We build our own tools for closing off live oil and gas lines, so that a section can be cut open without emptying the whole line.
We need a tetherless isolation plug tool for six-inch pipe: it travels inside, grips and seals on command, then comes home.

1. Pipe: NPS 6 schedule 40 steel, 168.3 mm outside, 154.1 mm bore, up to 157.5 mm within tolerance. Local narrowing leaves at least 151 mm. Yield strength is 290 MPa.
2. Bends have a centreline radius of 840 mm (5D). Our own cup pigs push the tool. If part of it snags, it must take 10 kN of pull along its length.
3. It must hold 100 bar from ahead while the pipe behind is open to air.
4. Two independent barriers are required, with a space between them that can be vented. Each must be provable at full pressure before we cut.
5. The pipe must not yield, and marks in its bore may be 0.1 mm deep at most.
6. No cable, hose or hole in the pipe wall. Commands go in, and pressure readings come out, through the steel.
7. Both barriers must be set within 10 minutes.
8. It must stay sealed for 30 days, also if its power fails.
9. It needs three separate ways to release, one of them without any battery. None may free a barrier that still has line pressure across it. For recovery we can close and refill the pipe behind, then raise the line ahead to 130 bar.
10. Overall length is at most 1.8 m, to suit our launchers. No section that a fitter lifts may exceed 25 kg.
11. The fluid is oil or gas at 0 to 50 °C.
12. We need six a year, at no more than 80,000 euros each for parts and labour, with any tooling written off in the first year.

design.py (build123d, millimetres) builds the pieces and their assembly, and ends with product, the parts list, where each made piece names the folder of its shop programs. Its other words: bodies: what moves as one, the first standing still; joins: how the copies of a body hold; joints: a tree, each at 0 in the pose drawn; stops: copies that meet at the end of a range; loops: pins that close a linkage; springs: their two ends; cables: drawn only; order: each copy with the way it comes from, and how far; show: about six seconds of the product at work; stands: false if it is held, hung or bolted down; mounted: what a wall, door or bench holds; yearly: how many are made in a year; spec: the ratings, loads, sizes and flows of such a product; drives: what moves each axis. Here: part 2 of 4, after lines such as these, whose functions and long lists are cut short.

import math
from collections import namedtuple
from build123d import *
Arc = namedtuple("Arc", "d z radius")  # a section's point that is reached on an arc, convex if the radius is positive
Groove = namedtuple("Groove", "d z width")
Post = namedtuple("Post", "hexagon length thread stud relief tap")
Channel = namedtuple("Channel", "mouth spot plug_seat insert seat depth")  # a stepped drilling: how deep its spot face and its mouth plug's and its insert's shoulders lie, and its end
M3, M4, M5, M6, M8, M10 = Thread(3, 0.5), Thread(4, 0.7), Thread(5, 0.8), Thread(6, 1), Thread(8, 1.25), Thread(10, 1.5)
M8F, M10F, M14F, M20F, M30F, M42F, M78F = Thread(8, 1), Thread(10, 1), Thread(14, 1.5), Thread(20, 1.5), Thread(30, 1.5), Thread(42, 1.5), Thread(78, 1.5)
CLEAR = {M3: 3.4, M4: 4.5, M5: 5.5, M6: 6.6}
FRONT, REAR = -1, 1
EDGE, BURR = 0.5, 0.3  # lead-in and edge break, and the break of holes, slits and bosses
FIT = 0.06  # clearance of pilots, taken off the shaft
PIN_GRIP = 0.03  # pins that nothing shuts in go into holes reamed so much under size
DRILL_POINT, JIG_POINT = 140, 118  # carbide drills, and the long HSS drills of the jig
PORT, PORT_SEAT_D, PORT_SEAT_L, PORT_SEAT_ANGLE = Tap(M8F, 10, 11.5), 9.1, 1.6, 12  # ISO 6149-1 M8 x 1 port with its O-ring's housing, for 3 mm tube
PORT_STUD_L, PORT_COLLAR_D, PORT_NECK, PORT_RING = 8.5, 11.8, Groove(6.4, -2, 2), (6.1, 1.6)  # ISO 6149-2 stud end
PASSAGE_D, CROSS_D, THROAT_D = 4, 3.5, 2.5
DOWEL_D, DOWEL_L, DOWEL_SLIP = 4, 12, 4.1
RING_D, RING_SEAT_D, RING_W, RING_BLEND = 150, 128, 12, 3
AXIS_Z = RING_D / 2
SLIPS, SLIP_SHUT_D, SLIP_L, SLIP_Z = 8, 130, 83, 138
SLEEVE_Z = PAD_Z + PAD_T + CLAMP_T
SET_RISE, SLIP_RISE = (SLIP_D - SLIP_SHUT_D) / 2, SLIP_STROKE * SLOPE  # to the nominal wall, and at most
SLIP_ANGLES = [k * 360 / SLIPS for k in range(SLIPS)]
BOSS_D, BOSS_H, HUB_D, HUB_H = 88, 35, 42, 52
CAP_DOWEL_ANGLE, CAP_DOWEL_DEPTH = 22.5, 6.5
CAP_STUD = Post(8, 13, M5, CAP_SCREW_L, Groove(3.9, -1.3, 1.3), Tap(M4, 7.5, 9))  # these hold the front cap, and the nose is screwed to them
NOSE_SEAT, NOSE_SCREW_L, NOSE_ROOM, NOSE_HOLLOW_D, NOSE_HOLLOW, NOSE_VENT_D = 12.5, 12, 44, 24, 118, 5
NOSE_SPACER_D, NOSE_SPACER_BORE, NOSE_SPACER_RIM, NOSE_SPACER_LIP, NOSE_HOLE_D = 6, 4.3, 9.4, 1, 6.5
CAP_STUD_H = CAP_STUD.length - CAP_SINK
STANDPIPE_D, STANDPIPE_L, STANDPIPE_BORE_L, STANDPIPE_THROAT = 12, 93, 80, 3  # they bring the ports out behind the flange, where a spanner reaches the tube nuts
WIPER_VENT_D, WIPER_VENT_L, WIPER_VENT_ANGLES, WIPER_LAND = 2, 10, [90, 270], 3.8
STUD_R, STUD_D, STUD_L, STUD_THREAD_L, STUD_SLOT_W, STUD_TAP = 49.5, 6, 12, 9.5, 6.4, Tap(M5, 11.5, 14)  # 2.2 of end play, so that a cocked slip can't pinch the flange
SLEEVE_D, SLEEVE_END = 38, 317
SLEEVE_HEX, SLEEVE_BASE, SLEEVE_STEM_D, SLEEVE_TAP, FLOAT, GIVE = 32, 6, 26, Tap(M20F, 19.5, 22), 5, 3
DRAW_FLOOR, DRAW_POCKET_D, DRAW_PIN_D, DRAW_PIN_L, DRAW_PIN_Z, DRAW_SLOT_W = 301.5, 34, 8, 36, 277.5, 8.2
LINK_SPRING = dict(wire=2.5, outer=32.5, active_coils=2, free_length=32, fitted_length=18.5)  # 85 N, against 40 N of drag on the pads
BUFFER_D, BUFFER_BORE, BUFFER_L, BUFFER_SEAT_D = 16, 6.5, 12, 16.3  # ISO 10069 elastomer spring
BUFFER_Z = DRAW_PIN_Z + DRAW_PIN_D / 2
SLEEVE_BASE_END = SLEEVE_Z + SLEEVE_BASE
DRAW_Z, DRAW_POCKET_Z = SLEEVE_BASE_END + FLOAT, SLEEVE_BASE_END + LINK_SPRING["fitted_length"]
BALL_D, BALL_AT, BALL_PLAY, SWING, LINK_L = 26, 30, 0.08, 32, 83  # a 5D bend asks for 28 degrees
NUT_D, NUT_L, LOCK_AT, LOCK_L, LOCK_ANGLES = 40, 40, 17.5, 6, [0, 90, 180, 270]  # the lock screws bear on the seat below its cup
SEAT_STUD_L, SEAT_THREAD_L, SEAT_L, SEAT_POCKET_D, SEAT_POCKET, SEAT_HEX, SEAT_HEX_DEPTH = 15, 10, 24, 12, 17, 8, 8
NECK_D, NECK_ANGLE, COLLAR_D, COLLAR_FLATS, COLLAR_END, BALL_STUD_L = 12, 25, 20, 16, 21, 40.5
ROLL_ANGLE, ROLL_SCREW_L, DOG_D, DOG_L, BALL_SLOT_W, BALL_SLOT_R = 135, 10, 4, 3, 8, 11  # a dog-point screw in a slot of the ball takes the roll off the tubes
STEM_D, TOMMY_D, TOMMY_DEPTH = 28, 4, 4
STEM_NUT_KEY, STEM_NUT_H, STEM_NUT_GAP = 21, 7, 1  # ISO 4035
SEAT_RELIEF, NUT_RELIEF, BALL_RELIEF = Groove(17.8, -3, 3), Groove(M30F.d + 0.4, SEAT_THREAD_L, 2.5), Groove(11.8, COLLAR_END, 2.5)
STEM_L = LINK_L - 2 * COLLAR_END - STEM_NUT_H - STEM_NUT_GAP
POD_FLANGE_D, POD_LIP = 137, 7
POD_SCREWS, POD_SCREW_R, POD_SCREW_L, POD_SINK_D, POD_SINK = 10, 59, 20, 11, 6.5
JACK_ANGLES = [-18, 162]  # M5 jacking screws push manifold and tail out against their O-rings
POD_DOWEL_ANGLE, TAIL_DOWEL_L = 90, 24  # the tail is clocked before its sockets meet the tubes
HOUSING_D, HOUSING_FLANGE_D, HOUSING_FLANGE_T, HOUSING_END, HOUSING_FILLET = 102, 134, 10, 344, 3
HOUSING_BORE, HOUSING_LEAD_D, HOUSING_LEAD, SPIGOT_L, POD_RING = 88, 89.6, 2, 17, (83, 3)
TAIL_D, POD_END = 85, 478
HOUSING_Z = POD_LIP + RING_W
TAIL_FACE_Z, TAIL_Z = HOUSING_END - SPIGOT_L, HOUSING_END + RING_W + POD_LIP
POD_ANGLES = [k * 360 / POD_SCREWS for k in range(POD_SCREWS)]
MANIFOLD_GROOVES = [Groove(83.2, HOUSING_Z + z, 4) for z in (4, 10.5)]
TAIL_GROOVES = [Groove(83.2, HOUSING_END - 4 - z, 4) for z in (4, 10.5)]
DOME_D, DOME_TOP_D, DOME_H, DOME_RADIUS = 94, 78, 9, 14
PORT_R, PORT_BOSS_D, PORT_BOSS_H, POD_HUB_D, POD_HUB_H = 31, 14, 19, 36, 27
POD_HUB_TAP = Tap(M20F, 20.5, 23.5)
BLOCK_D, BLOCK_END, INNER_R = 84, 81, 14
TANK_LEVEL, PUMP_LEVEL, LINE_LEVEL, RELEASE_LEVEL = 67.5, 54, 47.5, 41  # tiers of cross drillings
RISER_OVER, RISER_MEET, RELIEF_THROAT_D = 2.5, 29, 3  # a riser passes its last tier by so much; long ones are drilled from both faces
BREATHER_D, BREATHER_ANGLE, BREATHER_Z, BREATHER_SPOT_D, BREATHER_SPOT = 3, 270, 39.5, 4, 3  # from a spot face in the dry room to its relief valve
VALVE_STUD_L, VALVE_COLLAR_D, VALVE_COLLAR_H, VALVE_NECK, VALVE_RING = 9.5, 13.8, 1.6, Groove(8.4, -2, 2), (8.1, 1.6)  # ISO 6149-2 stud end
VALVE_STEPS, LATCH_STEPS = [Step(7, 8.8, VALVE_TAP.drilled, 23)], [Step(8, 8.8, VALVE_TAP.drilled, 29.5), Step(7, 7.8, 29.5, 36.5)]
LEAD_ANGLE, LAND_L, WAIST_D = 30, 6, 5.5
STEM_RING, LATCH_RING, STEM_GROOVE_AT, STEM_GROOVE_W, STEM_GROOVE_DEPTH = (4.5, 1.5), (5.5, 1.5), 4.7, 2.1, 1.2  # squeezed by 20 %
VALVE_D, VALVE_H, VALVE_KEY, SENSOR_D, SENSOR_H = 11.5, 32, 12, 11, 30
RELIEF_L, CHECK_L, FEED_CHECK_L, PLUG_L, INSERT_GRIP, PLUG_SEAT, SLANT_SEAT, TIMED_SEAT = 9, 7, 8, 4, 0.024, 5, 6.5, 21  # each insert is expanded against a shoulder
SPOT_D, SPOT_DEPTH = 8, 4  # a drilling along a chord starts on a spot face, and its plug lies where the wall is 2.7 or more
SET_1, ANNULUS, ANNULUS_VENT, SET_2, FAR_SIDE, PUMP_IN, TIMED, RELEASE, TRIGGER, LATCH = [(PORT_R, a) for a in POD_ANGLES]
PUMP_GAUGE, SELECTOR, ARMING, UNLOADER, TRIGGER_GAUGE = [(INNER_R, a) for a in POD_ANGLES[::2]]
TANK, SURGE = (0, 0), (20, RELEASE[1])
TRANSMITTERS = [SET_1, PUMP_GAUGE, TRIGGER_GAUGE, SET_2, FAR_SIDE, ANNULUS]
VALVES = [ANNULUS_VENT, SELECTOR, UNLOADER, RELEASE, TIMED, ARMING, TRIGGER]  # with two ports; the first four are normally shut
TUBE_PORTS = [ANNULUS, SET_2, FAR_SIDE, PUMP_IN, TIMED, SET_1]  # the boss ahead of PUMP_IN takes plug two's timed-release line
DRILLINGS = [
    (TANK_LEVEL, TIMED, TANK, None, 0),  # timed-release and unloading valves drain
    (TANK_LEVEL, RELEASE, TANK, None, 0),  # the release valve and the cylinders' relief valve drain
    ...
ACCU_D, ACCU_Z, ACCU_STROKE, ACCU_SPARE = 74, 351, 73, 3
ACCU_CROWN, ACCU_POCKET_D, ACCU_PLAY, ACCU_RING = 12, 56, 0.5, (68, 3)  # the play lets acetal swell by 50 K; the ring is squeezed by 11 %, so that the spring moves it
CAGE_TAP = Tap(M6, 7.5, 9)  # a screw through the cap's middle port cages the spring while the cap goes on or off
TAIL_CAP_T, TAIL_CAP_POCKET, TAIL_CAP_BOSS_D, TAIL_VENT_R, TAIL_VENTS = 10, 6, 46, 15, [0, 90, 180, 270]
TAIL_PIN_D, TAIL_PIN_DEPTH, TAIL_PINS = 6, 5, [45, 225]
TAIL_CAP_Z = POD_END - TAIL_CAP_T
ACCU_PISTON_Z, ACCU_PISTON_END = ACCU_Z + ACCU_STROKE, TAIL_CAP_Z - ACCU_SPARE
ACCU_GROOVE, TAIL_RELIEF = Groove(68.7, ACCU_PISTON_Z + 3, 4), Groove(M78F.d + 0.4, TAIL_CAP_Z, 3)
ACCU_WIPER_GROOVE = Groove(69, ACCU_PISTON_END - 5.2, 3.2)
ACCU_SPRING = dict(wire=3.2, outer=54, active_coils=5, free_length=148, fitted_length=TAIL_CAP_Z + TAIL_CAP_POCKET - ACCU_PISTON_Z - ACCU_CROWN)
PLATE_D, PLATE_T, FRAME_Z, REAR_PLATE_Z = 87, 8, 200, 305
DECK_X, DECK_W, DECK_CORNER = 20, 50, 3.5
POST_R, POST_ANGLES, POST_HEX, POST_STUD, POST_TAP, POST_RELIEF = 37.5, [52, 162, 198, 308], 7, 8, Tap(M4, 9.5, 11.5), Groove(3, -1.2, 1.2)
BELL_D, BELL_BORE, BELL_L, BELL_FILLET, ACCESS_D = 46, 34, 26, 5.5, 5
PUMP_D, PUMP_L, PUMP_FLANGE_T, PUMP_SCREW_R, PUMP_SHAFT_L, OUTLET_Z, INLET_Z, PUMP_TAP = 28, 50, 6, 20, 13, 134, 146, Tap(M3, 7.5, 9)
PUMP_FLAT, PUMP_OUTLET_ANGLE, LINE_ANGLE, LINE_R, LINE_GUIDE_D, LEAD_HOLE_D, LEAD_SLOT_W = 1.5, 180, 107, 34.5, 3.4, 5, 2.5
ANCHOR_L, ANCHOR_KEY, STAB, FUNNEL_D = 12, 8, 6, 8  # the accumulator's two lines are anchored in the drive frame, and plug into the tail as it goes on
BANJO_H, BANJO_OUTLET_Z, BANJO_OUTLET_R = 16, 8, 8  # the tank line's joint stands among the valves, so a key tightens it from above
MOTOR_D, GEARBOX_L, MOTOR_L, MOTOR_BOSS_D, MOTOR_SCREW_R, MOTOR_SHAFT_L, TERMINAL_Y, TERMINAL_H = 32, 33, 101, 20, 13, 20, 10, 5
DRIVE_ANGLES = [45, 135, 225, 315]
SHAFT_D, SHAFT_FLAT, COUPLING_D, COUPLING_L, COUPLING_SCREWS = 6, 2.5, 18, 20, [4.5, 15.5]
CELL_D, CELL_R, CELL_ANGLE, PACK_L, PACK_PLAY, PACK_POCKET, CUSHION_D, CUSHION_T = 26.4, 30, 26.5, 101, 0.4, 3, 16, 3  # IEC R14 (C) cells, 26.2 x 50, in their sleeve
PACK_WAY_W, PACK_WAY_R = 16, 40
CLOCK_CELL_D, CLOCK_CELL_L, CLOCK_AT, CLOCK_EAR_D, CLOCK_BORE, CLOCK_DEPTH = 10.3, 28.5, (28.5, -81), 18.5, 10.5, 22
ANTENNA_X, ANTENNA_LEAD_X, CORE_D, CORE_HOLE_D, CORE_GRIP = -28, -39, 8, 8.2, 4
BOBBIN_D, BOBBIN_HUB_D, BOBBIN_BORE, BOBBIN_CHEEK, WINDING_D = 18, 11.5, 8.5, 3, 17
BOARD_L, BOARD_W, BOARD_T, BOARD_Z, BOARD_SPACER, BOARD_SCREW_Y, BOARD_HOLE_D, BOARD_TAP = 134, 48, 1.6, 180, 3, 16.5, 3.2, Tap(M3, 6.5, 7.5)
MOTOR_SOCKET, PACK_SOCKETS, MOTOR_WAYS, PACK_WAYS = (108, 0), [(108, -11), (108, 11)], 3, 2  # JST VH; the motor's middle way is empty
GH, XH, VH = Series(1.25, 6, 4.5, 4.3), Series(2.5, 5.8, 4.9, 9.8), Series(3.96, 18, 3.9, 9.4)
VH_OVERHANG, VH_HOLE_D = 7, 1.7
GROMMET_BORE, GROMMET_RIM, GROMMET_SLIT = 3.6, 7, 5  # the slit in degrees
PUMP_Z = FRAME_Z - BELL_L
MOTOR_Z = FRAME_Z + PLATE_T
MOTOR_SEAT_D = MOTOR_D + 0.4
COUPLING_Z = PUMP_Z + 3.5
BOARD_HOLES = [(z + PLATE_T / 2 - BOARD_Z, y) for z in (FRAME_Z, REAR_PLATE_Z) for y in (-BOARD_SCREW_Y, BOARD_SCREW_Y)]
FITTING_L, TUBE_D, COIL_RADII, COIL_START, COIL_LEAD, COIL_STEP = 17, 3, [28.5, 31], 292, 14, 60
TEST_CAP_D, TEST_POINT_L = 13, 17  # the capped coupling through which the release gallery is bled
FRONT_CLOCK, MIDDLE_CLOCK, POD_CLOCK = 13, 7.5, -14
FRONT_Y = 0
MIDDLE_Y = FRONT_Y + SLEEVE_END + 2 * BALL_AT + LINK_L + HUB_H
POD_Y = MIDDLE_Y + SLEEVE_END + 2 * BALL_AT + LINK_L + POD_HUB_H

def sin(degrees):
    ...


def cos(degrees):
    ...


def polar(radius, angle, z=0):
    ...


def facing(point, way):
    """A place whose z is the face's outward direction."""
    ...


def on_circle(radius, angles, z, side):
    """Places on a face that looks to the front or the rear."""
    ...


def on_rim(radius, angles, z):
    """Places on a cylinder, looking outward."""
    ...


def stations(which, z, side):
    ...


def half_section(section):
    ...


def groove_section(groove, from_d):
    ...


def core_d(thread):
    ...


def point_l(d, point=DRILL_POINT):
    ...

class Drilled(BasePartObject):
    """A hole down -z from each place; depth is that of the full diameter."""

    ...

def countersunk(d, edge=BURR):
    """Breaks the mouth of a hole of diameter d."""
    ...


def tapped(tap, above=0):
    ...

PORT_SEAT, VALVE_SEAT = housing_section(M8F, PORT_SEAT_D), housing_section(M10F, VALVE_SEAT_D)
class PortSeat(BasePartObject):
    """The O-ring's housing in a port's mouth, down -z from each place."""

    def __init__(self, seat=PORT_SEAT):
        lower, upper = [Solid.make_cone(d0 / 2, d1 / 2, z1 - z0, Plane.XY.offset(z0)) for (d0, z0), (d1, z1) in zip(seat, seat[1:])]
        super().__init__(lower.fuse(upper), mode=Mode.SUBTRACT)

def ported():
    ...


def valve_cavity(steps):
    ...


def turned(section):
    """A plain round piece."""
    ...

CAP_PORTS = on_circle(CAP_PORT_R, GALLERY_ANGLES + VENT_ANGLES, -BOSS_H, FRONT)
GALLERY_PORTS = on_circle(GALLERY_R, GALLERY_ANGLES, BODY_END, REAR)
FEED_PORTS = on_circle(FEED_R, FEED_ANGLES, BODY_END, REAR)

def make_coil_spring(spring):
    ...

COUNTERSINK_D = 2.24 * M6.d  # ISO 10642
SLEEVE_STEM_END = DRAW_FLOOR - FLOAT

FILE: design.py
SLEEVE_SECTION = [(M20F.d, SLEEVE_Z, EDGE), (SLEEVE_D, SLEEVE_Z), (SLEEVE_D, SLEEVE_BASE_END), (SLEEVE_STEM_D - FIT, SLEEVE_BASE_END), (SLEEVE_STEM_D - FIT, SLEEVE_STEM_END, EDGE),
                  (0, SLEEVE_STEM_END), (0, BUFFER_Z + BUFFER_L), (BUFFER_SEAT_D, BUFFER_Z + BUFFER_L), (BUFFER_SEAT_D, SLEEVE_Z + SLEEVE_TAP.drilled),
                  (core_d(M20F), SLEEVE_Z + SLEEVE_TAP.drilled), (core_d(M20F), SLEEVE_Z + SLEEVE_TAP.depth), (M20F.d, SLEEVE_Z + SLEEVE_TAP.depth)]
DRAW_SLOT = on_rim(SLEEVE_STEM_D / 2, [90], DRAW_PIN_Z + GIVE - (DRAW_SLOT_W - DRAW_PIN_D) / 2)[0]  # the centre of the slot's rear end, which takes the tow
DRAW_SLOT_L = GIVE + FLOAT + EDGE


def make_rod_sleeve():
    with BuildPart() as sleeve:
        revolve(half_section(SLEEVE_SECTION), Axis.Z)
        with BuildSketch(Plane.XY.offset(SLEEVE_Z)):  # for a socket, which passes between the standpipes
            Circle(SLEEVE_D)
            RegularPolygon(SLEEVE_HEX / 2, 6, major_radius=False, mode=Mode.SUBTRACT)
        extrude(amount=SLEEVE_BASE, mode=Mode.SUBTRACT)
        with BuildSketch(DRAW_SLOT):
            SlotCenterPoint((-DRAW_SLOT_L / 2, 0), (0, 0), DRAW_SLOT_W)
        extrude(amount=-SLEEVE_STEM_D, mode=Mode.SUBTRACT)
    return sleeve.part


DRAW_SECTION = [(DRAW_POCKET_D, DRAW_Z, 0.3), (SLEEVE_D, DRAW_Z, EDGE), (SLEEVE_D, SLEEVE_END, EDGE), (M20F.d, SLEEVE_END, EDGE), (M20F.d, DRAW_FLOOR), (SLEEVE_STEM_D, DRAW_FLOOR),
                (SLEEVE_STEM_D, DRAW_POCKET_Z, EDGE), (DRAW_POCKET_D, DRAW_POCKET_Z)]
DRAW_PIN = on_rim(SLEEVE_D / 2, [90], DRAW_PIN_Z)[0]


def make_draw_tube():
    with BuildPart() as tube:
        revolve(half_section(DRAW_SECTION), Axis.Z)
        with Locations(DRAW_PIN):
            Drilled(DRAW_PIN_D - PIN_GRIP, SLEEVE_D)
    return tube.part


def make_link_spring():
    return make_coil_spring(LINK_SPRING)


# ---- Ball links

SOCKET_R = (BALL_D + BALL_PLAY) / 2
CUP_RIM_D = 2 * math.sqrt(SOCKET_R**2 - (BALL_AT - SEAT_L) ** 2)
CUP_FLOOR = BALL_AT - math.sqrt(SOCKET_R**2 - (SEAT_POCKET_D / 2) ** 2)
SEAT_SECTION = [(0, -SEAT_STUD_L), (M20F.d, -SEAT_STUD_L, 1.2), (M20F.d, 0), (M30F.d, 0, 1), (M30F.d, SEAT_THREAD_L, 1), (BALL_D, SEAT_THREAD_L), (BALL_D, SEAT_L, 0.3),
                (CUP_RIM_D, SEAT_L), Arc(SEAT_POCKET_D, CUP_FLOOR, -SOCKET_R), (SEAT_POCKET_D, SEAT_POCKET - 1), (0, SEAT_POCKET - 1)]
SEAT_HEX_TOP = SEAT_POCKET - 1


def make_ball_seat():
    with BuildPart() as seat:
        revolve(half_section(SEAT_SECTION), Axis.Z)
        revolve(groove_section(SEAT_RELIEF, M20F.d), Axis.Z, mode=Mode.SUBTRACT)
        with BuildSketch(Plane.XY.offset(SEAT_HEX_TOP)):  # key socket, which also holds grease
            RegularPolygon(SEAT_HEX / 2, 6, major_radius=False)
        extrude(amount=-SEAT_HEX_DEPTH, mode=Mode.SUBTRACT)
        with Locations((0, 0, SEAT_HEX_TOP)):
            Drilled(SEAT_HEX, SEAT_HEX_DEPTH + 2)
    return seat.part


MOUTH_ANGLE = SWING + math.degrees(math.asin(NECK_D / BALL_D))  # the stud's neck meets the mouth at full swing
MOUTH_D, MOUTH_Z = 2 * SOCKET_R * sin(MOUTH_ANGLE), BALL_AT + SOCKET_R * cos(MOUTH_ANGLE)
NUT_SECTION = [(M30F.d, 0, EDGE), (NUT_D, 0, 1), (NUT_D, NUT_L, 2), (MOUTH_D + 2 * (NUT_L - MOUTH_Z) * math.tan(math.radians(SWING + NECK_ANGLE)), NUT_L), (MOUTH_D, MOUTH_Z),
               Arc(2 * SOCKET_R, BALL_AT, -SOCKET_R), (2 * SOCKET_R, NUT_RELIEF.z + NUT_RELIEF.width, 0.3), (M30F.d, NUT_RELIEF.z + NUT_RELIEF.width)]
LOCK_HOLES = on_rim(NUT_D / 2, LOCK_ANGLES, LOCK_AT)
ROLL_HOLE = on_rim(NUT_D / 2, [ROLL_ANGLE], BALL_AT)[0]


def make_socket_nut():
    with BuildPart() as nut:
        revolve(half_section(NUT_SECTION), Axis.Z)
        revolve(groove_section(NUT_RELIEF, M30F.d - 1), Axis.Z, mode=Mode.SUBTRACT)
        with Locations(*LOCK_HOLES):
            Drilled(M8.d, NUT_D / 4, flat=True)
        with Locations(ROLL_HOLE):
            Drilled(M6.d, NUT_D / 4, flat=True)
    return nut.part


NECK_Z = math.sqrt(BALL_D**2 - NECK_D**2) / 2
COLLAR_Z = NECK_Z + (COLLAR_D - NECK_D) / 2 / math.tan(math.radians(NECK_ANGLE))
BALL_TOP_D = 8
BALL_TOP_Z = -math.sqrt(BALL_D**2 - BALL_TOP_D**2) / 2
BALL_SECTION = [(0, BALL_TOP_Z), (BALL_TOP_D, BALL_TOP_Z), Arc(BALL_D, 0, BALL_D / 2), Arc(NECK_D, NECK_Z, BALL_D / 2), (COLLAR_D, COLLAR_Z), (COLLAR_D, COLLAR_END, 0.3),
                (M14F.d, COLLAR_END), (M14F.d, BALL_STUD_L, 1.2), (0, BALL_STUD_L)]


def make_ball_stud():
    with BuildPart() as stud:
        revolve(half_section(BALL_SECTION), Axis.Z)
        revolve(groove_section(BALL_RELIEF, M14F.d), Axis.Z, mode=Mode.SUBTRACT)
        with BuildSketch(Plane.XY.offset(NECK_Z)):  # spanner flats
            Rectangle(2 * COLLAR_D, 2 * COLLAR_D)
            Rectangle(2 * COLLAR_D, COLLAR_FLATS, mode=Mode.SUBTRACT)
        extrude(amount=COLLAR_END - NECK_Z, mode=Mode.SUBTRACT)
        with BuildSketch(Plane.XY.offset(BALL_TOP_Z)):  # the roll screw's slot
            SlotCenterPoint(polar(BALL_D, ROLL_ANGLE), polar(BALL_SLOT_R, ROLL_ANGLE), BALL_SLOT_W)
        extrude(amount=NECK_Z - BALL_TOP_Z, mode=Mode.SUBTRACT)
    return stud.part


STEM_SECTION = [(M14F.d, 0, EDGE), (STEM_D, 0, 2), (STEM_D, STEM_L, 2), (M14F.d, STEM_L, EDGE)]
TOMMY_HOLE = on_rim(STEM_D / 2, [180], STEM_L / 2)


def make_link_stem():
    with BuildPart() as stem:
        revolve(half_section(STEM_SECTION), Axis.Z)
        with Locations(*TOMMY_HOLE):  # for a hook spanner
            Drilled(TOMMY_D, TOMMY_DEPTH, point=JIG_POINT)
    return stem.part


# ---- Control pod

def drilling(level, first, last, insert, past):
    """A cross drilling from the rim of the manifold's block, through its first station to its last."""
    a, b = polar(*first), polar(*last)
    way = (a - b).normalized()
    lead = math.sqrt(a.dot(way) ** 2 + BLOCK_D**2 / 4 - a.dot(a)) - a.dot(way)
    mouth, depth = Location(Plane(a + way * lead + Vector(0, 0, level), x_dir=(0, 0, 1), z_dir=way)), lead + (a - b).length
    radial, spot = last == TANK or last[1] == first[1], SPOT_DEPTH if last[0] == first[0] else 0
    return Channel(mouth, spot, PLUG_SEAT if radial else spot + SLANT_SEAT, insert, lead + past if insert else depth, depth)


RELIEF_SEAT = BLOCK_END - PUMP_LEVEL - RISER_OVER
CHANNELS = [
    *[drilling(*row) for row in DRILLINGS],
    Channel(stations([SURGE], BLOCK_END, REAR)[0], 0, PLUG_SEAT, "surge", RELIEF_SEAT, BLOCK_END - RELEASE_LEVEL),  # relieves both set cylinders, from the release gallery to the tank
    Channel(stations([TIMED], -PORT_BOSS_H, FRONT)[0], 0, 0, "check", TIMED_SEAT, PORT_BOSS_H + RISER_MEET),  # plug one's timed-release line: neither cylinder can drain into the other
]
MANIFOLD_SECTION = [(0, -POD_HUB_H), (POD_HUB_D, -POD_HUB_H, 1), (POD_HUB_D, -DOME_H), (DOME_TOP_D, -DOME_H), Arc(DOME_D, 0, DOME_RADIUS), (POD_FLANGE_D, 0, 1),
                    (POD_FLANGE_D, POD_LIP, EDGE), (RING_SEAT_D, POD_LIP), (RING_SEAT_D, HOUSING_Z, 1), (HOUSING_BORE - FIT, HOUSING_Z),
                    (HOUSING_BORE - FIT, HOUSING_Z + SPIGOT_L, 1), (BLOCK_D, HOUSING_Z + SPIGOT_L), (BLOCK_D, BLOCK_END, EDGE), (0, BLOCK_END)]
MANIFOLD_SCREWS = on_circle(POD_SCREW_R, POD_ANGLES, 0, FRONT)
MANIFOLD_JACKS = on_circle(POD_SCREW_R, JACK_ANGLES, 0, FRONT)
MANIFOLD_DOWEL = on_circle(POD_SCREW_R, [POD_DOWEL_ANGLE], HOUSING_Z, REAR)
MANIFOLD_PORTS = on_circle(PORT_R, POD_ANGLES, -PORT_BOSS_H, FRONT)
BLOCK_PORTS = stations(TRANSMITTERS + [PUMP_IN, TANK], BLOCK_END, REAR)
CAVITIES = [(stations(VALVES, BLOCK_END, REAR), VALVE_STEPS), (stations([LATCH], BLOCK_END, REAR), LATCH_STEPS)]
MANIFOLD_POSTS = on_circle(POST_R, POST_ANGLES, BLOCK_END, REAR)
OPEN_STATIONS = [SET_1, ANNULUS, ANNULUS_VENT, SET_2, FAR_SIDE, TRIGGER, LATCH]  # drilled through to their port boss
# Blind risers as (station, z of its end), from the back and from the port bosses
REAR_RISERS = [*[(s, PUMP_LEVEL - RISER_OVER) for s in (PUMP_IN, PUMP_GAUGE, SELECTOR, UNLOADER)], *[(s, LINE_LEVEL - 1) for s in (ARMING, TRIGGER_GAUGE)],
               (RELEASE, RELEASE_LEVEL - RISER_OVER), (TIMED, RISER_MEET - 1)]
FRONT_RISERS = [(PUMP_IN, RELEASE_LEVEL + RISER_OVER), (RELEASE, RISER_MEET)]
BREATHER = polar(BLOCK_D / 2, BREATHER_ANGLE, BREATHER_Z) - polar(*RELEASE, RISER_MEET - RISER_OVER)
BREATHER_MOUTH = facing(polar(BLOCK_D / 2, BREATHER_ANGLE, BREATHER_Z), BREATHER)


def make_manifold():
    with BuildPart() as manifold:
        revolve(half_section(MANIFOLD_SECTION), Axis.Z)
        for groove in MANIFOLD_GROOVES:
            revolve(groove_section(groove, HOUSING_BORE), Axis.Z, mode=Mode.SUBTRACT)
        with BuildSketch(Plane.XY.offset(-PORT_BOSS_H)):
            with PolarLocations(PORT_R, POD_SCREWS):
                Circle(PORT_BOSS_D / 2)
        extrude(amount=PORT_BOSS_H - DOME_H)
        chamfer(manifold.edges().filter_by(GeomType.CIRCLE).filter_by_position(Axis.Z, -PORT_BOSS_H, -PORT_BOSS_H), BURR)
        with Locations(*MANIFOLD_SCREWS):
            countersunk(POD_SINK_D)
            Drilled(POD_SINK_D, POD_SINK, flat=True)
            Drilled(CLEAR[M6], HOUSING_Z)
        with Locations(*MANIFOLD_JACKS):
            Drilled(M5.d, HOUSING_Z, flat=True)
        with Locations(*MANIFOLD_DOWEL):
            Drilled(DOWEL_SLIP, DOWEL_L - CAP_DOWEL_DEPTH + 1.5, point=JIG_POINT)
        with Locations(*stations([TANK], -POD_HUB_H, FRONT)):
            tapped(POD_HUB_TAP)
        with Locations(*MANIFOLD_PORTS, *BLOCK_PORTS):
            ported()
        for places, steps in CAVITIES:
            with Locations(*places):
                valve_cavity(steps)
        with Locations(*stations(OPEN_STATIONS, BLOCK_END, REAR)):
            Drilled(PASSAGE_D, BLOCK_END + PORT_BOSS_H)
        for risers, face, side in ((REAR_RISERS, BLOCK_END, REAR), (FRONT_RISERS, -PORT_BOSS_H, FRONT)):
            for station, end in risers:
                with Locations(*stations([station], face, side)):
                    Drilled(PASSAGE_D, abs(end - face), point=JIG_POINT)
        with Locations(*stations([TANK], BLOCK_END, REAR)):  # the pump's relief valve
            Drilled(PASSAGE_D, RELIEF_SEAT)
            Drilled(RELIEF_THROAT_D, RELIEF_SEAT + RISER_OVER + 1, point=JIG_POINT)
        for channel in CHANNELS:
            with Locations(channel.mouth):
                Drilled(CROSS_D, channel.seat)
                if channel.spot:
                    Drilled(SPOT_D, channel.spot, flat=True, above=SPOT_D)
                if channel.plug_seat:
                    Drilled(PASSAGE_D, channel.plug_seat, above=PASSAGE_D)
                if channel.insert:
                    Drilled(THROAT_D, channel.depth, point=JIG_POINT)
        with Locations(BREATHER_MOUTH):
            Drilled(BREATHER_SPOT_D, BREATHER_SPOT, flat=True, above=BREATHER_SPOT_D)
            Drilled(BREATHER_D, BREATHER.length)
        with Locations(*MANIFOLD_POSTS):
            tapped(POST_TAP)
    return manifold.part


WAIST_Z0, WAIST_Z1 = HOUSING_Z + HOUSING_FLANGE_T, HOUSING_END - HOUSING_FLANGE_T
HOUSING_SECTION = [(HOUSING_LEAD_D, HOUSING_Z), (HOUSING_FLANGE_D, HOUSING_Z, EDGE), (HOUSING_FLANGE_D, WAIST_Z0, EDGE), (HOUSING_D + 2 * HOUSING_FILLET, WAIST_Z0),
                   Arc(HOUSING_D, WAIST_Z0 + HOUSING_FILLET, -HOUSING_FILLET), (HOUSING_D, WAIST_Z1 - HOUSING_FILLET), Arc(HOUSING_D + 2 * HOUSING_FILLET, WAIST_Z1, -HOUSING_FILLET),
                   (HOUSING_FLANGE_D, WAIST_Z1, EDGE), (HOUSING_FLANGE_D, HOUSING_END, EDGE), (HOUSING_LEAD_D, HOUSING_END), (HOUSING_BORE, HOUSING_END - HOUSING_LEAD),
                   (HOUSING_BORE, HOUSING_Z + HOUSING_LEAD)]
HOUSING_ENDS = [(HOUSING_Z, FRONT), (HOUSING_END, REAR)]
HOUSING_DOWELS = [on_circle(POD_SCREW_R, [POD_DOWEL_ANGLE], *end)[0] for end in HOUSING_ENDS]


def make_pod_housing():
    with BuildPart() as housing:
        revolve(half_section(HOUSING_SECTION), Axis.Z)
        for z, side in HOUSING_ENDS:
            with Locations(*on_circle(POD_SCREW_R, POD_ANGLES, z, side)):
                Drilled(M6.d, HOUSING_FLANGE_T, flat=True)
        with Locations(*HOUSING_DOWELS):
            Drilled(DOWEL_D, CAP_DOWEL_DEPTH + 1)
    return housing.part


TAIL_SECTION = [(0, TAIL_FACE_Z), (HOUSING_BORE - FIT, TAIL_FACE_Z, 1),
                (HOUSING_BORE - FIT, HOUSING_END), (RING_SEAT_D, HOUSING_END, 1), (RING_SEAT_D, TAIL_Z - POD_LIP), (POD_FLANGE_D, TAIL_Z - POD_LIP, EDGE), (POD_FLANGE_D, TAIL_Z, 1),
                (TAIL_D, TAIL_Z), (TAIL_D, POD_END, 1), (M78F.d, POD_END, EDGE), (M78F.d, TAIL_CAP_Z), (ACCU_D + 1.6, TAIL_CAP_Z), (ACCU_D, TAIL_CAP_Z - 2), (ACCU_D, ACCU_Z), (0, ACCU_Z)]
TAIL_SCREWS = on_circle(POD_SCREW_R, POD_ANGLES, TAIL_Z, REAR)
TAIL_JACKS = on_circle(POD_SCREW_R, JACK_ANGLES, HOUSING_END, FRONT)
TAIL_DOWEL = on_circle(POD_SCREW_R, [POD_DOWEL_ANGLE], HOUSING_END, FRONT)
TAIL_PORTS = on_circle(LINE_R, [LINE_ANGLE, -LINE_ANGLE], TAIL_FACE_Z, FRONT)


def make_tail():
    with BuildPart() as tail:
        revolve(half_section(TAIL_SECTION), Axis.Z)
        for groove in TAIL_GROOVES:
            revolve(groove_section(groove, HOUSING_BORE), Axis.Z, mode=Mode.SUBTRACT)
        revolve(groove_section(TAIL_RELIEF, ACCU_D), Axis.Z, mode=Mode.SUBTRACT)
        with Locations(*TAIL_SCREWS):
            countersunk(POD_SINK_D)
            Drilled(POD_SINK_D, POD_SINK, flat=True)
            Drilled(CLEAR[M6], HOUSING_Z)
        with Locations(*TAIL_JACKS):
            Drilled(M5.d, TAIL_Z - HOUSING_END, flat=True)
        with Locations(*TAIL_DOWEL):
            Drilled(DOWEL_SLIP, TAIL_Z - HOUSING_END)
        with Locations(*TAIL_PORTS):
            ported()
            Drilled(PASSAGE_D, ACCU_Z - TAIL_FACE_Z)
    return tail.part


ACCU_PISTON_SECTION = [(0, ACCU_PISTON_Z), (ACCU_D - ACCU_PLAY, ACCU_PISTON_Z, 1), (ACCU_D - ACCU_PLAY, ACCU_PISTON_END, EDGE), (ACCU_POCKET_D, ACCU_PISTON_END, 1),
                       (ACCU_POCKET_D, ACCU_PISTON_Z + ACCU_CROWN), (0, ACCU_PISTON_Z + ACCU_CROWN)]
ACCU_VENTS = on_rim(ACCU_D / 2, WIPER_VENT_ANGLES, ACCU_WIPER_GROOVE.z - WIPER_LAND)


def make_accumulator_piston():
    with BuildPart() as piston:
        revolve(half_section(ACCU_PISTON_SECTION), Axis.Z)
        for groove in (ACCU_GROOVE, ACCU_WIPER_GROOVE):
            revolve(groove_section(groove, ACCU_D), Axis.Z, mode=Mode.SUBTRACT)
        with Locations(*ACCU_VENTS):  # from behind the wiper into the spring's pocket
            Drilled(WIPER_VENT_D, WIPER_VENT_L)
        with Locations((0, 0, ACCU_PISTON_Z + ACCU_CROWN)):
            tapped(CAGE_TAP)
    return piston.part


def make_accumulator_spring():
    return make_coil_spring(ACCU_SPRING)


TAIL_CAP_SECTION = [(0, TAIL_CAP_Z), (M78F.d, TAIL_CAP_Z, 1), (M78F.d, POD_END, 1), (0, POD_END)]
TAIL_CAP_VENTS = on_circle(TAIL_VENT_R, TAIL_VENTS, POD_END, REAR) + stations([TANK], POD_END, REAR)
TAIL_CAP_PINS = on_circle(TAIL_VENT_R, TAIL_PINS, POD_END, REAR)


def make_tail_cap():
    with BuildPart() as cap:
        revolve(half_section(TAIL_CAP_SECTION), Axis.Z)
        with BuildSketch(Plane.XY.offset(TAIL_CAP_Z)):  # the spring's seat
            Circle(ACCU_POCKET_D / 2)
            Circle(TAIL_CAP_BOSS_D / 2, mode=Mode.SUBTRACT)
        extrude(amount=TAIL_CAP_POCKET, mode=Mode.SUBTRACT)
        with Locations(*TAIL_CAP_VENTS):  # line pressure acts behind the piston, through a screen in each
            ported()
        with Locations(*TAIL_CAP_PINS):  # for a pin spanner
            Drilled(TAIL_PIN_D, TAIL_PIN_DEPTH)
    return cap.part


# ---- Chassis

CELLS = [[polar(CELL_R, side * (LINE_ANGLE + turn)) for turn in (-CELL_ANGLE, CELL_ANGLE)] for side in (1, -1)]
CELL_SEAT_D = CELL_D + PACK_PLAY


def deck_notch():
    """What is cut from both bulkheads to make room for the board."""
    with BuildSketch() as notch:
        with Locations((DECK_X + DECK_W / 2, 0)):
            RectangleRounded(DECK_W, DECK_W, DECK_CORNER)
    return notch.sketch


def plate_outline():
    notch = deck_notch()
    with BuildSketch() as plan:
        Circle(PLATE_D / 2)
        add(notch, mode=Mode.SUBTRACT)
    return plan.sketch


def pack_pockets(waist):
    """A seat for each cell; the two of a pack are joined by a waist, and open to the rim."""
    with BuildSketch() as plan:
        for a, b in CELLS:
            with Locations(a, b):
                Circle(CELL_SEAT_D / 2)
            for radius, width in ((CELL_R, waist), (PACK_WAY_R, PACK_WAY_W)):
                SlotCenterPoint((a + b) / 2 * radius / CELL_R, b * radius / CELL_R, width)
    return plan.sketch

def bell_outline():
    notch = deck_notch()
    with BuildSketch() as plan:
        Circle(BELL_D / 2)
        with Locations(polar(*CLOCK_AT)):
            Circle(CLOCK_EAR_D / 2)
        fillet(plan.vertices().filter_by(lambda v: abs(Vector(v).length - BELL_D / 2) < 0.01 and v.Y < -1), BELL_FILLET)
        add(notch, mode=Mode.SUBTRACT)
    return plan.sketch


def deck_holes(z):
    return [facing((DECK_X, y, z + PLATE_T / 2), (1, 0, 0)) for y in (-BOARD_SCREW_Y, BOARD_SCREW_Y)]


def line_holes(z, side):
    return on_circle(LINE_R, [LINE_ANGLE, -LINE_ANGLE], z, side)


PUMP_SCREWS = on_circle(PUMP_SCREW_R, DRIVE_ANGLES, PUMP_Z, FRONT)
CLOCK_LOCK = on_rim(CLOCK_AT[0] + CLOCK_EAR_D / 2, [CLOCK_AT[1]], PUMP_Z + CLOCK_DEPTH / 2)
COUPLING_ACCESS = on_rim(BELL_D / 2, [180], COUPLING_Z + COUPLING_SCREWS[0])


def make_drive_frame():
    plate, bell, pockets = plate_outline(), bell_outline(), pack_pockets(PACK_WAY_W)
    with BuildPart() as frame:
        extrude(Pos(0, 0, FRAME_Z) * plate, PLATE_T)
        extrude(Pos(0, 0, PUMP_Z) * bell, BELL_L)
        extrude(Pos(0, 0, MOTOR_Z - PACK_POCKET) * pockets, PACK_POCKET, mode=Mode.SUBTRACT)
        with Locations(*stations([TANK], PUMP_Z, FRONT)):  # pilots of pump and gearbox, in line
            Drilled(BELL_BORE, BELL_L, flat=True)
            Drilled(MOTOR_BOSS_D, BELL_L + PLATE_T)
        with Locations(*PUMP_SCREWS):
            tapped(PUMP_TAP)
        with Locations(*on_circle(MOTOR_SCREW_R, DRIVE_ANGLES, MOTOR_Z, REAR)):
            Drilled(CLEAR[M3], PLATE_T)
        with Locations(*on_circle(POST_R, POST_ANGLES, MOTOR_Z, REAR)):
            Drilled(CLEAR[M4], PLATE_T)
        with Locations(*line_holes(MOTOR_Z, REAR)):
            Drilled(M6.d, PLATE_T)
        with Locations((ANTENNA_X, 0, MOTOR_Z)):
            Drilled(CORE_HOLE_D, CORE_GRIP, flat=True)
        with Locations(*stations([CLOCK_AT], PUMP_Z, FRONT)):
            Drilled(CLOCK_BORE, CLOCK_DEPTH, flat=True)
        with Locations(*CLOCK_LOCK):
            Drilled(M4.d, CLOCK_EAR_D / 2, flat=True)
        with Locations(*COUPLING_ACCESS):
            Drilled(ACCESS_D, BELL_D / 4)
        with Locations(*deck_holes(FRAME_Z)):
            tapped(BOARD_TAP)
    return frame.part


LEADS = [CELLS[0][0], CELLS[1][0], Vector(ANTENNA_LEAD_X, 0)]
LEAD_HOLES = [facing(point + Vector(0, 0, REAR_PLATE_Z), (0, 0, FRONT)) for point in LEADS]


def make_rear_plate():
    outline, pockets = plate_outline(), pack_pockets(CELL_SEAT_D)
    with BuildPart() as plate:
        extrude(Pos(0, 0, REAR_PLATE_Z) * outline, PLATE_T)
        extrude(Pos(0, 0, REAR_PLATE_Z) * pockets, PACK_POCKET, mode=Mode.SUBTRACT)
        with Locations(*stations([TANK], REAR_PLATE_Z, FRONT)):  # steadies the motor's tail
            Drilled(MOTOR_SEAT_D, PLATE_T)
        with Locations(*on_circle(POST_R, POST_ANGLES, REAR_PLATE_Z, FRONT)):
            Drilled(CLEAR[M4], PLATE_T)
        with Locations(*line_holes(REAR_PLATE_Z, FRONT)):
            Drilled(LINE_GUIDE_D, PLATE_T)
        with Locations(*LEAD_HOLES):
            Drilled(LEAD_HOLE_D, PLATE_T)
        with BuildSketch(Plane.XY.offset(REAR_PLATE_Z)):  # the leads are laid in from the rim with their plugs on, and a slit grommet keeps each in
            for lead in LEADS:
                SlotCenterPoint(lead.normalized() * PLATE_D / 2, lead, LEAD_SLOT_W)
        extrude(amount=PLATE_T, mode=Mode.SUBTRACT)
        with Locations(facing((ANTENNA_X, 0, REAR_PLATE_Z), (0, 0, FRONT))):
            Drilled(CORE_HOLE_D, CORE_GRIP, flat=True)
        with Locations(*deck_holes(REAR_PLATE_Z)):
            tapped(BOARD_TAP)
    return plate.part


FRONT_POST = Post(POST_HEX, FRAME_Z - BLOCK_END, M4, POST_STUD, POST_RELIEF, POST_TAP)
REAR_POST = FRONT_POST._replace(length=REAR_PLATE_Z - MOTOR_Z, stud=POST_STUD + PLATE_T)


def make_post(sizes):
    with BuildPart() as post:
        with BuildSketch():
            RegularPolygon(sizes.hexagon / 2, 6, major_radius=False)
        extrude(amount=sizes.length)
        revolve(half_section([(0, -sizes.stud), (sizes.thread.d, -sizes.stud, EDGE), (sizes.thread.d, 0), (0, 0)]), Axis.Z)
        revolve(groove_section(sizes.relief, sizes.thread.d), Axis.Z, mode=Mode.SUBTRACT)
        with Locations((0, 0, sizes.length)):
            tapped(sizes.tap)
    return post.part


def make_front_post():
    return make_post(FRONT_POST)


def make_rear_post():
    return make_post(REAR_POST)


def make_cap_stud():
    return make_post(CAP_STUD)


COUPLING_SECTION = [(SHAFT_D, 0, 0.3), (COUPLING_D, 0, EDGE), (COUPLING_D, COUPLING_L, EDGE), (SHAFT_D, COUPLING_L, 0.3)]
COUPLING_TAPS = [on_rim(COUPLING_D / 2, [180], z)[0] for z in COUPLING_SCREWS]


def make_coupling():
    with BuildPart() as coupling:
        revolve(half_section(COUPLING_SECTION), Axis.Z)
        with Locations(*COUPLING_TAPS):
            Drilled(M4.d, COUPLING_D / 2, flat=True)
    return coupling.part


BOBBIN_L = REAR_PLATE_Z - MOTOR_Z - 0.4
CORE_L = BOBBIN_L + 2 * CORE_GRIP
BOBBIN_SECTION = [(BOBBIN_BORE, 0, EDGE), (BOBBIN_D, 0, EDGE), (BOBBIN_D, BOBBIN_L, EDGE), (BOBBIN_BORE, BOBBIN_L, EDGE)]
BOBBIN_GROOVE = Groove(BOBBIN_HUB_D, BOBBIN_CHEEK, BOBBIN_L - 2 * BOBBIN_CHEEK)
CORE_SECTION = [(0, 0), (CORE_D, 0, EDGE), (CORE_D, CORE_L, EDGE), (0, CORE_L)]


def make_antenna_core():
    return turned(CORE_SECTION)


def make_antenna_bobbin():
    with BuildPart() as bobbin:
        revolve(half_section(BOBBIN_SECTION), Axis.Z)
        revolve(groove_section(BOBBIN_GROOVE, BOBBIN_D), Axis.Z, mode=Mode.SUBTRACT)
    return bobbin.part


def make_cell_cushion():
    with BuildPart() as cushion:
        with BuildSketch():
            Circle(CUSHION_D / 2)
        extrude(amount=CUSHION_T)
    return cushion.part


def make_controller_board():
    with BuildPart() as board:
        with BuildSketch():
            Rectangle(BOARD_L, BOARD_W, align=(Align.MIN, Align.CENTER))
            with Locations(*BOARD_HOLES):
                Circle(BOARD_HOLE_D / 2, mode=Mode.SUBTRACT)
            for sockets, ways in ((PACK_SOCKETS, PACK_WAYS), ([MOTOR_SOCKET], MOTOR_WAYS)):
                with Locations(*sockets), GridLocations(0, VH.pitch, 1, ways):
                    Circle(VH_HOLE_D / 2, mode=Mode.SUBTRACT)
        extrude(amount=BOARD_T)
    return board.part


# ---- Bought parts

def make_screwed(section, key, top, depth):
    """A round part with a hexagon socket in its top."""
    with BuildPart() as screw:
        revolve(half_section(section), Axis.Z)
        with BuildSketch(Plane.XY.offset(top)):
            RegularPolygon(key / 2, 6, major_radius=False)
        extrude(amount=-depth, mode=Mode.SUBTRACT)
    return screw.part


def make_cap_screw(thread, length):
    """ISO 4762."""
    d, (head, key) = thread.d, {M3: (5.5, 2.5), M4: (7, 3), M5: (8.5, 4), M6: (10, 5)}[thread]
    return make_screwed([(0, -length), (d, -length, d / 10), (d, 0), (head, 0), (head, d, d / 12), (0, d)], key, d, 0.55 * d)


def make_countersunk_screw(length):
    """ISO 10642, M6."""
    return make_screwed([(0, -length), (M6.d, -length, 0.6), (M6.d, (M6.d - COUNTERSINK_D) / 2), (COUNTERSINK_D, 0), (0, 0)], 4, 0, 2.5)


def make_set_screw(thread, length):
    """ISO 4026."""
    return make_screwed([(0, -length), (thread.d, -length, 0.075 * thread.d), (thread.d, 0), (0, 0)], thread.d / 2, 0, 0.4 * length)


def make_stem_nut():
    """ISO 4035."""
    corners = STEM_NUT_KEY / cos(30)
    bevel = (corners - STEM_NUT_KEY) / 2 + EDGE
    with BuildPart() as nut:
        revolve(half_section([(M14F.d, 0), (corners + EDGE, 0, bevel), (corners + EDGE, STEM_NUT_H, bevel), (M14F.d, STEM_NUT_H)]), Axis.Z)
        with BuildSketch():
            RegularPolygon(corners / 2, 6)
        extrude(amount=STEM_NUT_H, mode=Mode.INTERSECT)
    return nut.part


def make_roll_screw():
    """ISO 4028."""
    shoulder = DOG_L - ROLL_SCREW_L
    return make_screwed([(0, -ROLL_SCREW_L), (DOG_D, -ROLL_SCREW_L, 0.3), (DOG_D, shoulder), (M6.d, shoulder, 0.8), (M6.d, 0), (0, 0)], 3, 0, 3.5)


def make_hub_plug():
    """DIN 908."""
    return make_screwed([(0, -14), (M20F.d, -14, 1), (M20F.d, -2.25), (17.8, -2.25), (17.8, 0), (25, 0), (25, 4, EDGE), (0, 4)], 10, 4, 7.5)


def make_slip_stud():
    """ISO 7379 shoulder screw."""
    return make_screwed([(0, -STUD_THREAD_L), (M5.d, -STUD_THREAD_L, EDGE), (M5.d, -2.4), (3.9, -2.4), (3.9, 0), (STUD_D, 0, 0.2), (STUD_D, STUD_L), (10, STUD_L),
                         (10, STUD_L + 4.5, 0.4), (0, STUD_L + 4.5)], 3, STUD_L + 4.5, 2.4)


def make_dowel(d, length):
    """ISO 2338."""
    return turned([(0, 0), (d, 0, d / 10), (d, length, d / 10), (0, length)])


def make_nose_spacer():
    """Its rim holds the nose; the screw clamps through its tube."""
    end = NOSE_SEAT - CAP_STUD_H
    return turned([(NOSE_SPACER_BORE, 0), (NOSE_SPACER_RIM, 0), (NOSE_SPACER_RIM, NOSE_SPACER_LIP), (NOSE_SPACER_D, NOSE_SPACER_LIP), (NOSE_SPACER_D, end), (NOSE_SPACER_BORE, end)])


def make_o_ring(bore, cord):
    with BuildPart() as ring:
        Torus((bore + cord) / 2, cord / 2)
    return ring.part


def make_u_cup(inner, outer, height):
    """Heel on z = 0, lips toward +z, drawn free."""
    w, middle = outer - inner, (inner + outer) / 2
    return turned([(inner + 0.07 * w, 0), (outer - 0.07 * w, 0), (outer + 0.09 * w, 0.8 * height), (outer - 0.05 * w, height), (middle + 0.2 * w, height), (middle, 0.7 * height),
                   (middle - 0.2 * w, height), (inner + 0.05 * w, height), (inner - 0.09 * w, 0.8 * height)])


def make_ridge_seal(inner, outer, height):
    """A seal that holds both ways on one ridge, and so traps no pressure; on z = 0, drawn free."""
    w = outer - inner
    ridge = [(-0.2 * w, 0), (0.09 * w, 0.4 * height), (0.09 * w, 0.6 * height), (-0.2 * w, height)]
    return turned([(outer + grip, z) for grip, z in ridge] + [(inner - grip, z) for grip, z in reversed(ridge)])


def stud_end(bore):
    """What of a bought part lies in its port, from the bore outward; its O-ring is drawn as squeezed into the housing."""
    return [(bore, -PORT_STUD_L), (M8F.d, -PORT_STUD_L, EDGE), *PORT_SEAT]


def make_tube_fitting():
    """Compression fitting with its nut, on the port's face."""
    with BuildPart() as fitting:
        revolve(half_section([*stud_end(2.4), (PORT_COLLAR_D, 0), (PORT_COLLAR_D, 1), (M8F.d, 1), (M8F.d, FITTING_L), (TUBE_D + 0.1, FITTING_L), (TUBE_D + 0.1, 8), (2.4, 8)]), Axis.Z)
        for z, height in ((1, 4), (7, 9)):
            with BuildSketch(Plane.XY.offset(z)):
                RegularPolygon(5, 6, major_radius=False)
                Circle(TUBE_D, mode=Mode.SUBTRACT)
            extrude(amount=height)
    return fitting.part


def make_tube_anchor():
    """A compression fitting that the tube passes right through."""
    stud = PLATE_T - PACK_POCKET
    with BuildPart() as anchor:
        revolve(half_section([(TUBE_D + 0.1, -stud), (M6.d, -stud, EDGE), (M6.d, ANCHOR_L), (TUBE_D + 0.1, ANCHOR_L)]), Axis.Z)
        for z, height in ((0, 3), (5, 6)):
            with BuildSketch(Plane.XY.offset(z)):
                RegularPolygon(ANCHOR_KEY / 2, 6, major_radius=False)
                Circle(TUBE_D - EDGE, mode=Mode.SUBTRACT)
            extrude(amount=height)
    return anchor.part


def make_banjo():
    """Its bolt has a hexagon socket; the tube is brazed into the eye's side, along +x."""
    with BuildPart() as banjo:
        add(make_screwed([*stud_end(2.4), (PORT_COLLAR_D, 0), (PORT_COLLAR_D, BANJO_H, 1), (0, BANJO_H), (0, BANJO_OUTLET_Z + 2), (2.4, BANJO_OUTLET_Z + 2)], 5, BANJO_H, 4))
        with BuildSketch(Plane.YZ.offset(BANJO_OUTLET_R)), Locations((0, BANJO_OUTLET_Z)):
            Circle(TUBE_D / 2 + 0.75)
        extrude(amount=-TUBE_D)
        with Locations(facing((BANJO_OUTLET_R, 0, BANJO_OUTLET_Z), (1, 0, 0))):
            Drilled(2, BANJO_OUTLET_R, flat=True)
    return banjo.part


def make_stab_socket():
    """Its funnel finds a plain tube's end; it seals on that, and shuts when the tube is drawn out."""
    bore = TUBE_D + 0.1
    with BuildPart() as socket:
        revolve(half_section([*stud_end(bore), (PORT_COLLAR_D, 0), (PORT_COLLAR_D, 1), (FUNNEL_D + 1, 1), (FUNNEL_D + 1, 4), (FUNNEL_D, 4), (bore, 0)]), Axis.Z)
        with BuildSketch(Plane.XY.offset(1)):
            RegularPolygon(5, 6, major_radius=False)
            Circle((FUNNEL_D + EDGE) / 2, mode=Mode.SUBTRACT)
        extrude(amount=3)
    return socket.part


def make_port_plug(height=4):
    """ISO 6149-4; the pod's relief valve is as this, but higher."""
    return make_screwed([*stud_end(0), (PORT_COLLAR_D, 0), (PORT_COLLAR_D, height, EDGE), (0, height)], 4, height, 3.5)


def make_port_filter(bore=2.4):
    """It lies flush, and seats in the housing; the sensing restrictor is as this, but narrower inside."""
    return make_screwed([*stud_end(bore), (bore, 0)], 4, 0, 3.5)


def make_test_point():
    """A self-sealing coupling under its screw cap."""
    with BuildPart() as point:
        revolve(half_section([*stud_end(0), (PORT_COLLAR_D, 0), (PORT_COLLAR_D, 1), (M8F.d, 1), (M8F.d, 7), (TEST_CAP_D, 7, EDGE), (TEST_CAP_D, TEST_POINT_L, 1.5), (0, TEST_POINT_L)]), Axis.Z)
        with BuildSketch(Plane.XY.offset(1)):
            RegularPolygon(5, 6, major_radius=False)
        extrude(amount=4)
    return point.part


def stem_groove(step):
    return Groove(step.d - 2 * STEM_GROOVE_DEPTH, -step.start - STEM_GROOVE_AT, STEM_GROOVE_W)


def cartridge(steps, height):
    """A valve from its nose up: a grooved land in each step of the cavity, a waist at each side port, the stud end and the head."""
    points = [(0, -steps[-1].start - LAND_L)]
    for step in reversed(steps):
        land, (root, z, width) = step.d - FIT, stem_groove(step)
        points += [(WAIST_D, -step.start - LAND_L), (land, -step.start - LAND_L, 0.3), (land, z), (root, z), (root, z + width), (land, z + width), (land, -step.start), (WAIST_D, -step.start)]
    return points + [(WAIST_D, -VALVE_STUD_L), (M10F.d, -VALVE_STUD_L, EDGE), (M10F.d, VALVE_NECK.z), (VALVE_NECK.d, VALVE_NECK.z), (VALVE_NECK.d, 0),
                     (VALVE_COLLAR_D, 0), (VALVE_COLLAR_D, VALVE_COLLAR_H), (VALVE_D, VALVE_COLLAR_H), (VALVE_D, height, 1), (0, height)]


def make_solenoid_valve():
    with BuildPart() as valve:
        revolve(half_section(cartridge(VALVE_STEPS, VALVE_H)), Axis.Z)
        with BuildSketch(Plane.XY.offset(VALVE_COLLAR_H)):
            RegularPolygon(VALVE_KEY / 2, 6, major_radius=False)
        extrude(amount=4)
    return valve.part


def make_pilot_valve(steps):
    """The trigger or the latch: its spring room opens through the key's socket to the dry room, so its setting holds whatever the tank's pressure."""
    return make_screwed(cartridge(steps, VALVE_H / 2), 5, VALVE_H / 2, 4)


def make_pressure_transmitter():
    with BuildPart() as sensor:
        revolve(half_section([*stud_end(0), (PORT_SEAT_D, 5), (SENSOR_D, 5), (SENSOR_D, SENSOR_H - 4, 1), (5, SENSOR_H - 4), (5, SENSOR_H), (0, SENSOR_H)]), Axis.Z)
        with BuildSketch():
            RegularPolygon(5.5, 6, major_radius=False)
        extrude(amount=5)
    return sensor.part


def make_insert(d, length, bore=0):
    """A valve or plug as expanded in its reamed drilling, with its nose on the shoulder at z = 0."""
    return turned([(bore, -point_l(1)), (d - 1, -point_l(1)), (d - 0.2, -point_l(0.2)), (d - 0.2, EDGE), (d + INSERT_GRIP, 2 * EDGE), (d + INSERT_GRIP, length), (bore, length)])


def make_shaft(z0, z1, flat0, flat1):
    with BuildPart() as shaft:
        revolve(half_section([(0, z0), (SHAFT_D - 0.02, z0, 0.3), (SHAFT_D - 0.02, z1, 0.3), (0, z1)]), Axis.Z)
        with Locations((-SHAFT_FLAT, 0, flat0)):
            Box(SHAFT_D, SHAFT_D, flat1 - flat0, align=(Align.MAX, Align.CENTER, Align.MIN), mode=Mode.SUBTRACT)
    return shaft.part


PUMP_PORTS = [on_rim(PUMP_D / 2 - PUMP_FLAT, [angle], z - PUMP_Z)[0] for angle, z in ((PUMP_OUTLET_ANGLE, OUTLET_Z), (LINE_ANGLE, INLET_Z))]


def make_pump():
    """The flange's face is z = 0; the shaft points to +z."""
    with BuildPart() as pump:
        revolve(half_section([(0, -PUMP_L), (PUMP_D, -PUMP_L, 1), (PUMP_D, -PUMP_FLANGE_T), (BELL_D, -PUMP_FLANGE_T, EDGE), (BELL_D, 0), (BELL_BORE - FIT, 0),
                              (BELL_BORE - FIT, 2, EDGE), (SHAFT_D + 0.2, 2), (SHAFT_D + 0.2, -12), (0, -12)]), Axis.Z)
        with Locations(*on_circle(PUMP_SCREW_R, DRIVE_ANGLES, 0, REAR)):
            Drilled(CLEAR[M3], PUMP_FLANGE_T)
        with Locations(*PUMP_PORTS):
            Drilled(12, 0, flat=True, above=2)
            Drilled(M8F.d, PORT.depth, flat=True)
            PortSeat()
    return pump.part


def make_gear_motor():
    """The gearbox's face is z = 0; the shaft points to -z."""
    with BuildPart() as motor:
        revolve(half_section([(SHAFT_D + 0.2, -2), (MOTOR_BOSS_D - FIT, -2, EDGE), (MOTOR_BOSS_D - FIT, 0), (MOTOR_D, 0, 0.3), (MOTOR_D, GEARBOX_L), (MOTOR_D - 1, GEARBOX_L),
                              (MOTOR_D - 1, GEARBOX_L + 1), (MOTOR_D, GEARBOX_L + 1), (MOTOR_D, MOTOR_L, 1), (0, MOTOR_L), (0, 10), (SHAFT_D + 0.2, 10)]), Axis.Z)
        with Locations(*on_circle(MOTOR_SCREW_R, DRIVE_ANGLES, 0, FRONT)):
            Drilled(M3.d, 6, flat=True)
        with Locations((0, TERMINAL_Y, MOTOR_L), (0, -TERMINAL_Y, MOTOR_L)):
            Box(2.8, 0.5, TERMINAL_H, align=(Align.CENTER, Align.CENTER, Align.MIN))
    return motor.part


def make_battery_pack():
    """Four cells, two abreast, in a sleeve; the pair's middle is the origin."""
    apart = 2 * CELL_R * sin(CELL_ANGLE)
    with BuildPart() as pack:
        with BuildSketch():
            Rectangle(CELL_D / 3, apart)
        extrude(amount=PACK_L)
        with Locations(*[(0, y, z) for y in (-apart / 2, apart / 2) for z in (PACK_L / 4, 3 * PACK_L / 4)]):
            add(turned([(0, -PACK_L / 4), (CELL_D, -PACK_L / 4, 1), (CELL_D, PACK_L / 4, 1), (0, PACK_L / 4)]))
    return pack.part


def make_grommet(length):
    """It is slit along one side, and goes round a finished lead."""
    d = LEAD_HOLE_D + 0.3
    with BuildPart() as grommet:
        revolve(half_section([(GROMMET_BORE, -length), (d, -length, EDGE), (d, 0), (GROMMET_RIM, 0), (GROMMET_RIM, 1), (GROMMET_BORE, 1)]), Axis.Z, 360 - GROMMET_SLIT)
    return grommet.part


def make_connector(series, ways):
    with BuildPart() as block:
        Box(series.length, (ways - 1) * series.pitch + series.ends, series.height, align=(Align.CENTER, Align.CENTER, Align.MIN))
        chamfer(block.edges().group_by(Axis.Z)[-1], 0.4)
    return block.part


# ---- Places

def in_train(y, clock):
    """A module's frame: z along the pipe, x turned from the top toward +x."""
    return Location((0, y, AXIS_Z), (-90, 0, clock - 90))


def up(z):
    return Pos(0, 0, z)


def reversed_at(z):
    return up(z) * Rot(180, 0, 0)


def middle_of(groove):
    return up(groove.z + groove.width / 2)


def inserts(kind):
    """The shoulders of the manifold's valves or plugs of that kind."""
    return [channel.mouth * up(-channel.seat) for channel in CHANNELS if channel.insert == kind]


FRONT_PLUG, MIDDLE_PLUG, POD = in_train(FRONT_Y, FRONT_CLOCK), in_train(MIDDLE_Y, MIDDLE_CLOCK), in_train(POD_Y, POD_CLOCK)
PLUGS = [FRONT_PLUG, MIDDLE_PLUG]
SLIP_PLACES = [plug * Rot(0, 0, a) * Pos(-SET_RISE, 0, SLIP_Z) for plug in PLUGS for a in SLIP_ANGLES]
SOCKETS = [FRONT_PLUG * up(SLEEVE_END) * Rot(0, 0, 45), MIDDLE_PLUG * reversed_at(-HUB_H), MIDDLE_PLUG * up(SLEEVE_END) * Rot(0, 0, 45), POD * reversed_at(-POD_HUB_H) * Rot(0, 0, 45)]
BALLS = [socket * up(BALL_AT) for socket in SOCKETS]
STEMS = [plug * up(SLEEVE_END + BALL_AT + COLLAR_END) for plug in PLUGS]
BODY_PORTS = GALLERY_PORTS + FEED_PORTS
STANDPIPES = [*[FRONT_PLUG * port for port in BODY_PORTS[3:]], *[MIDDLE_PLUG * port for port in BODY_PORTS]]
FRONT_FITTINGS = [place * up(STANDPIPE_L) for place in STANDPIPES[:3]]  # far side, timed release, set
CAP_FITTINGS = [MIDDLE_PLUG * CAP_PORTS[k] for k in (2, 3, 1)]
MIDDLE_FITTINGS = [place * up(STANDPIPE_L) for place in STANDPIPES[3:]]  # annulus, set two, far side, timed two, timed one, set one
POD_FITTINGS = [POD * port for port in stations(TUBE_PORTS, -PORT_BOSS_H, FRONT)]
INNER_FITTINGS = [POD * port for port in stations([PUMP_IN], BLOCK_END, REAR) + [up(PUMP_Z) * p for p in PUMP_PORTS]]
PORT_PLUGS = [*[FRONT_PLUG * port for port in BODY_PORTS[:3] + CAP_PORTS[:3]], POD * stations([TRIGGER], -PORT_BOSS_H, FRONT)[0]]
PORT_FILTERS = [*[FRONT_PLUG * port for port in CAP_PORTS[4:]], *[MIDDLE_PLUG * port for port in CAP_PORTS[:1] + CAP_PORTS[4:]],  # the annulus' ports and every vent of a spring room
                *[POD * port for port in stations([ANNULUS_VENT], -PORT_BOSS_H, FRONT) + TAIL_CAP_VENTS]]
VALVE_PLACES = [POD * place for place in stations(VALVES + [LATCH], BLOCK_END, REAR)]
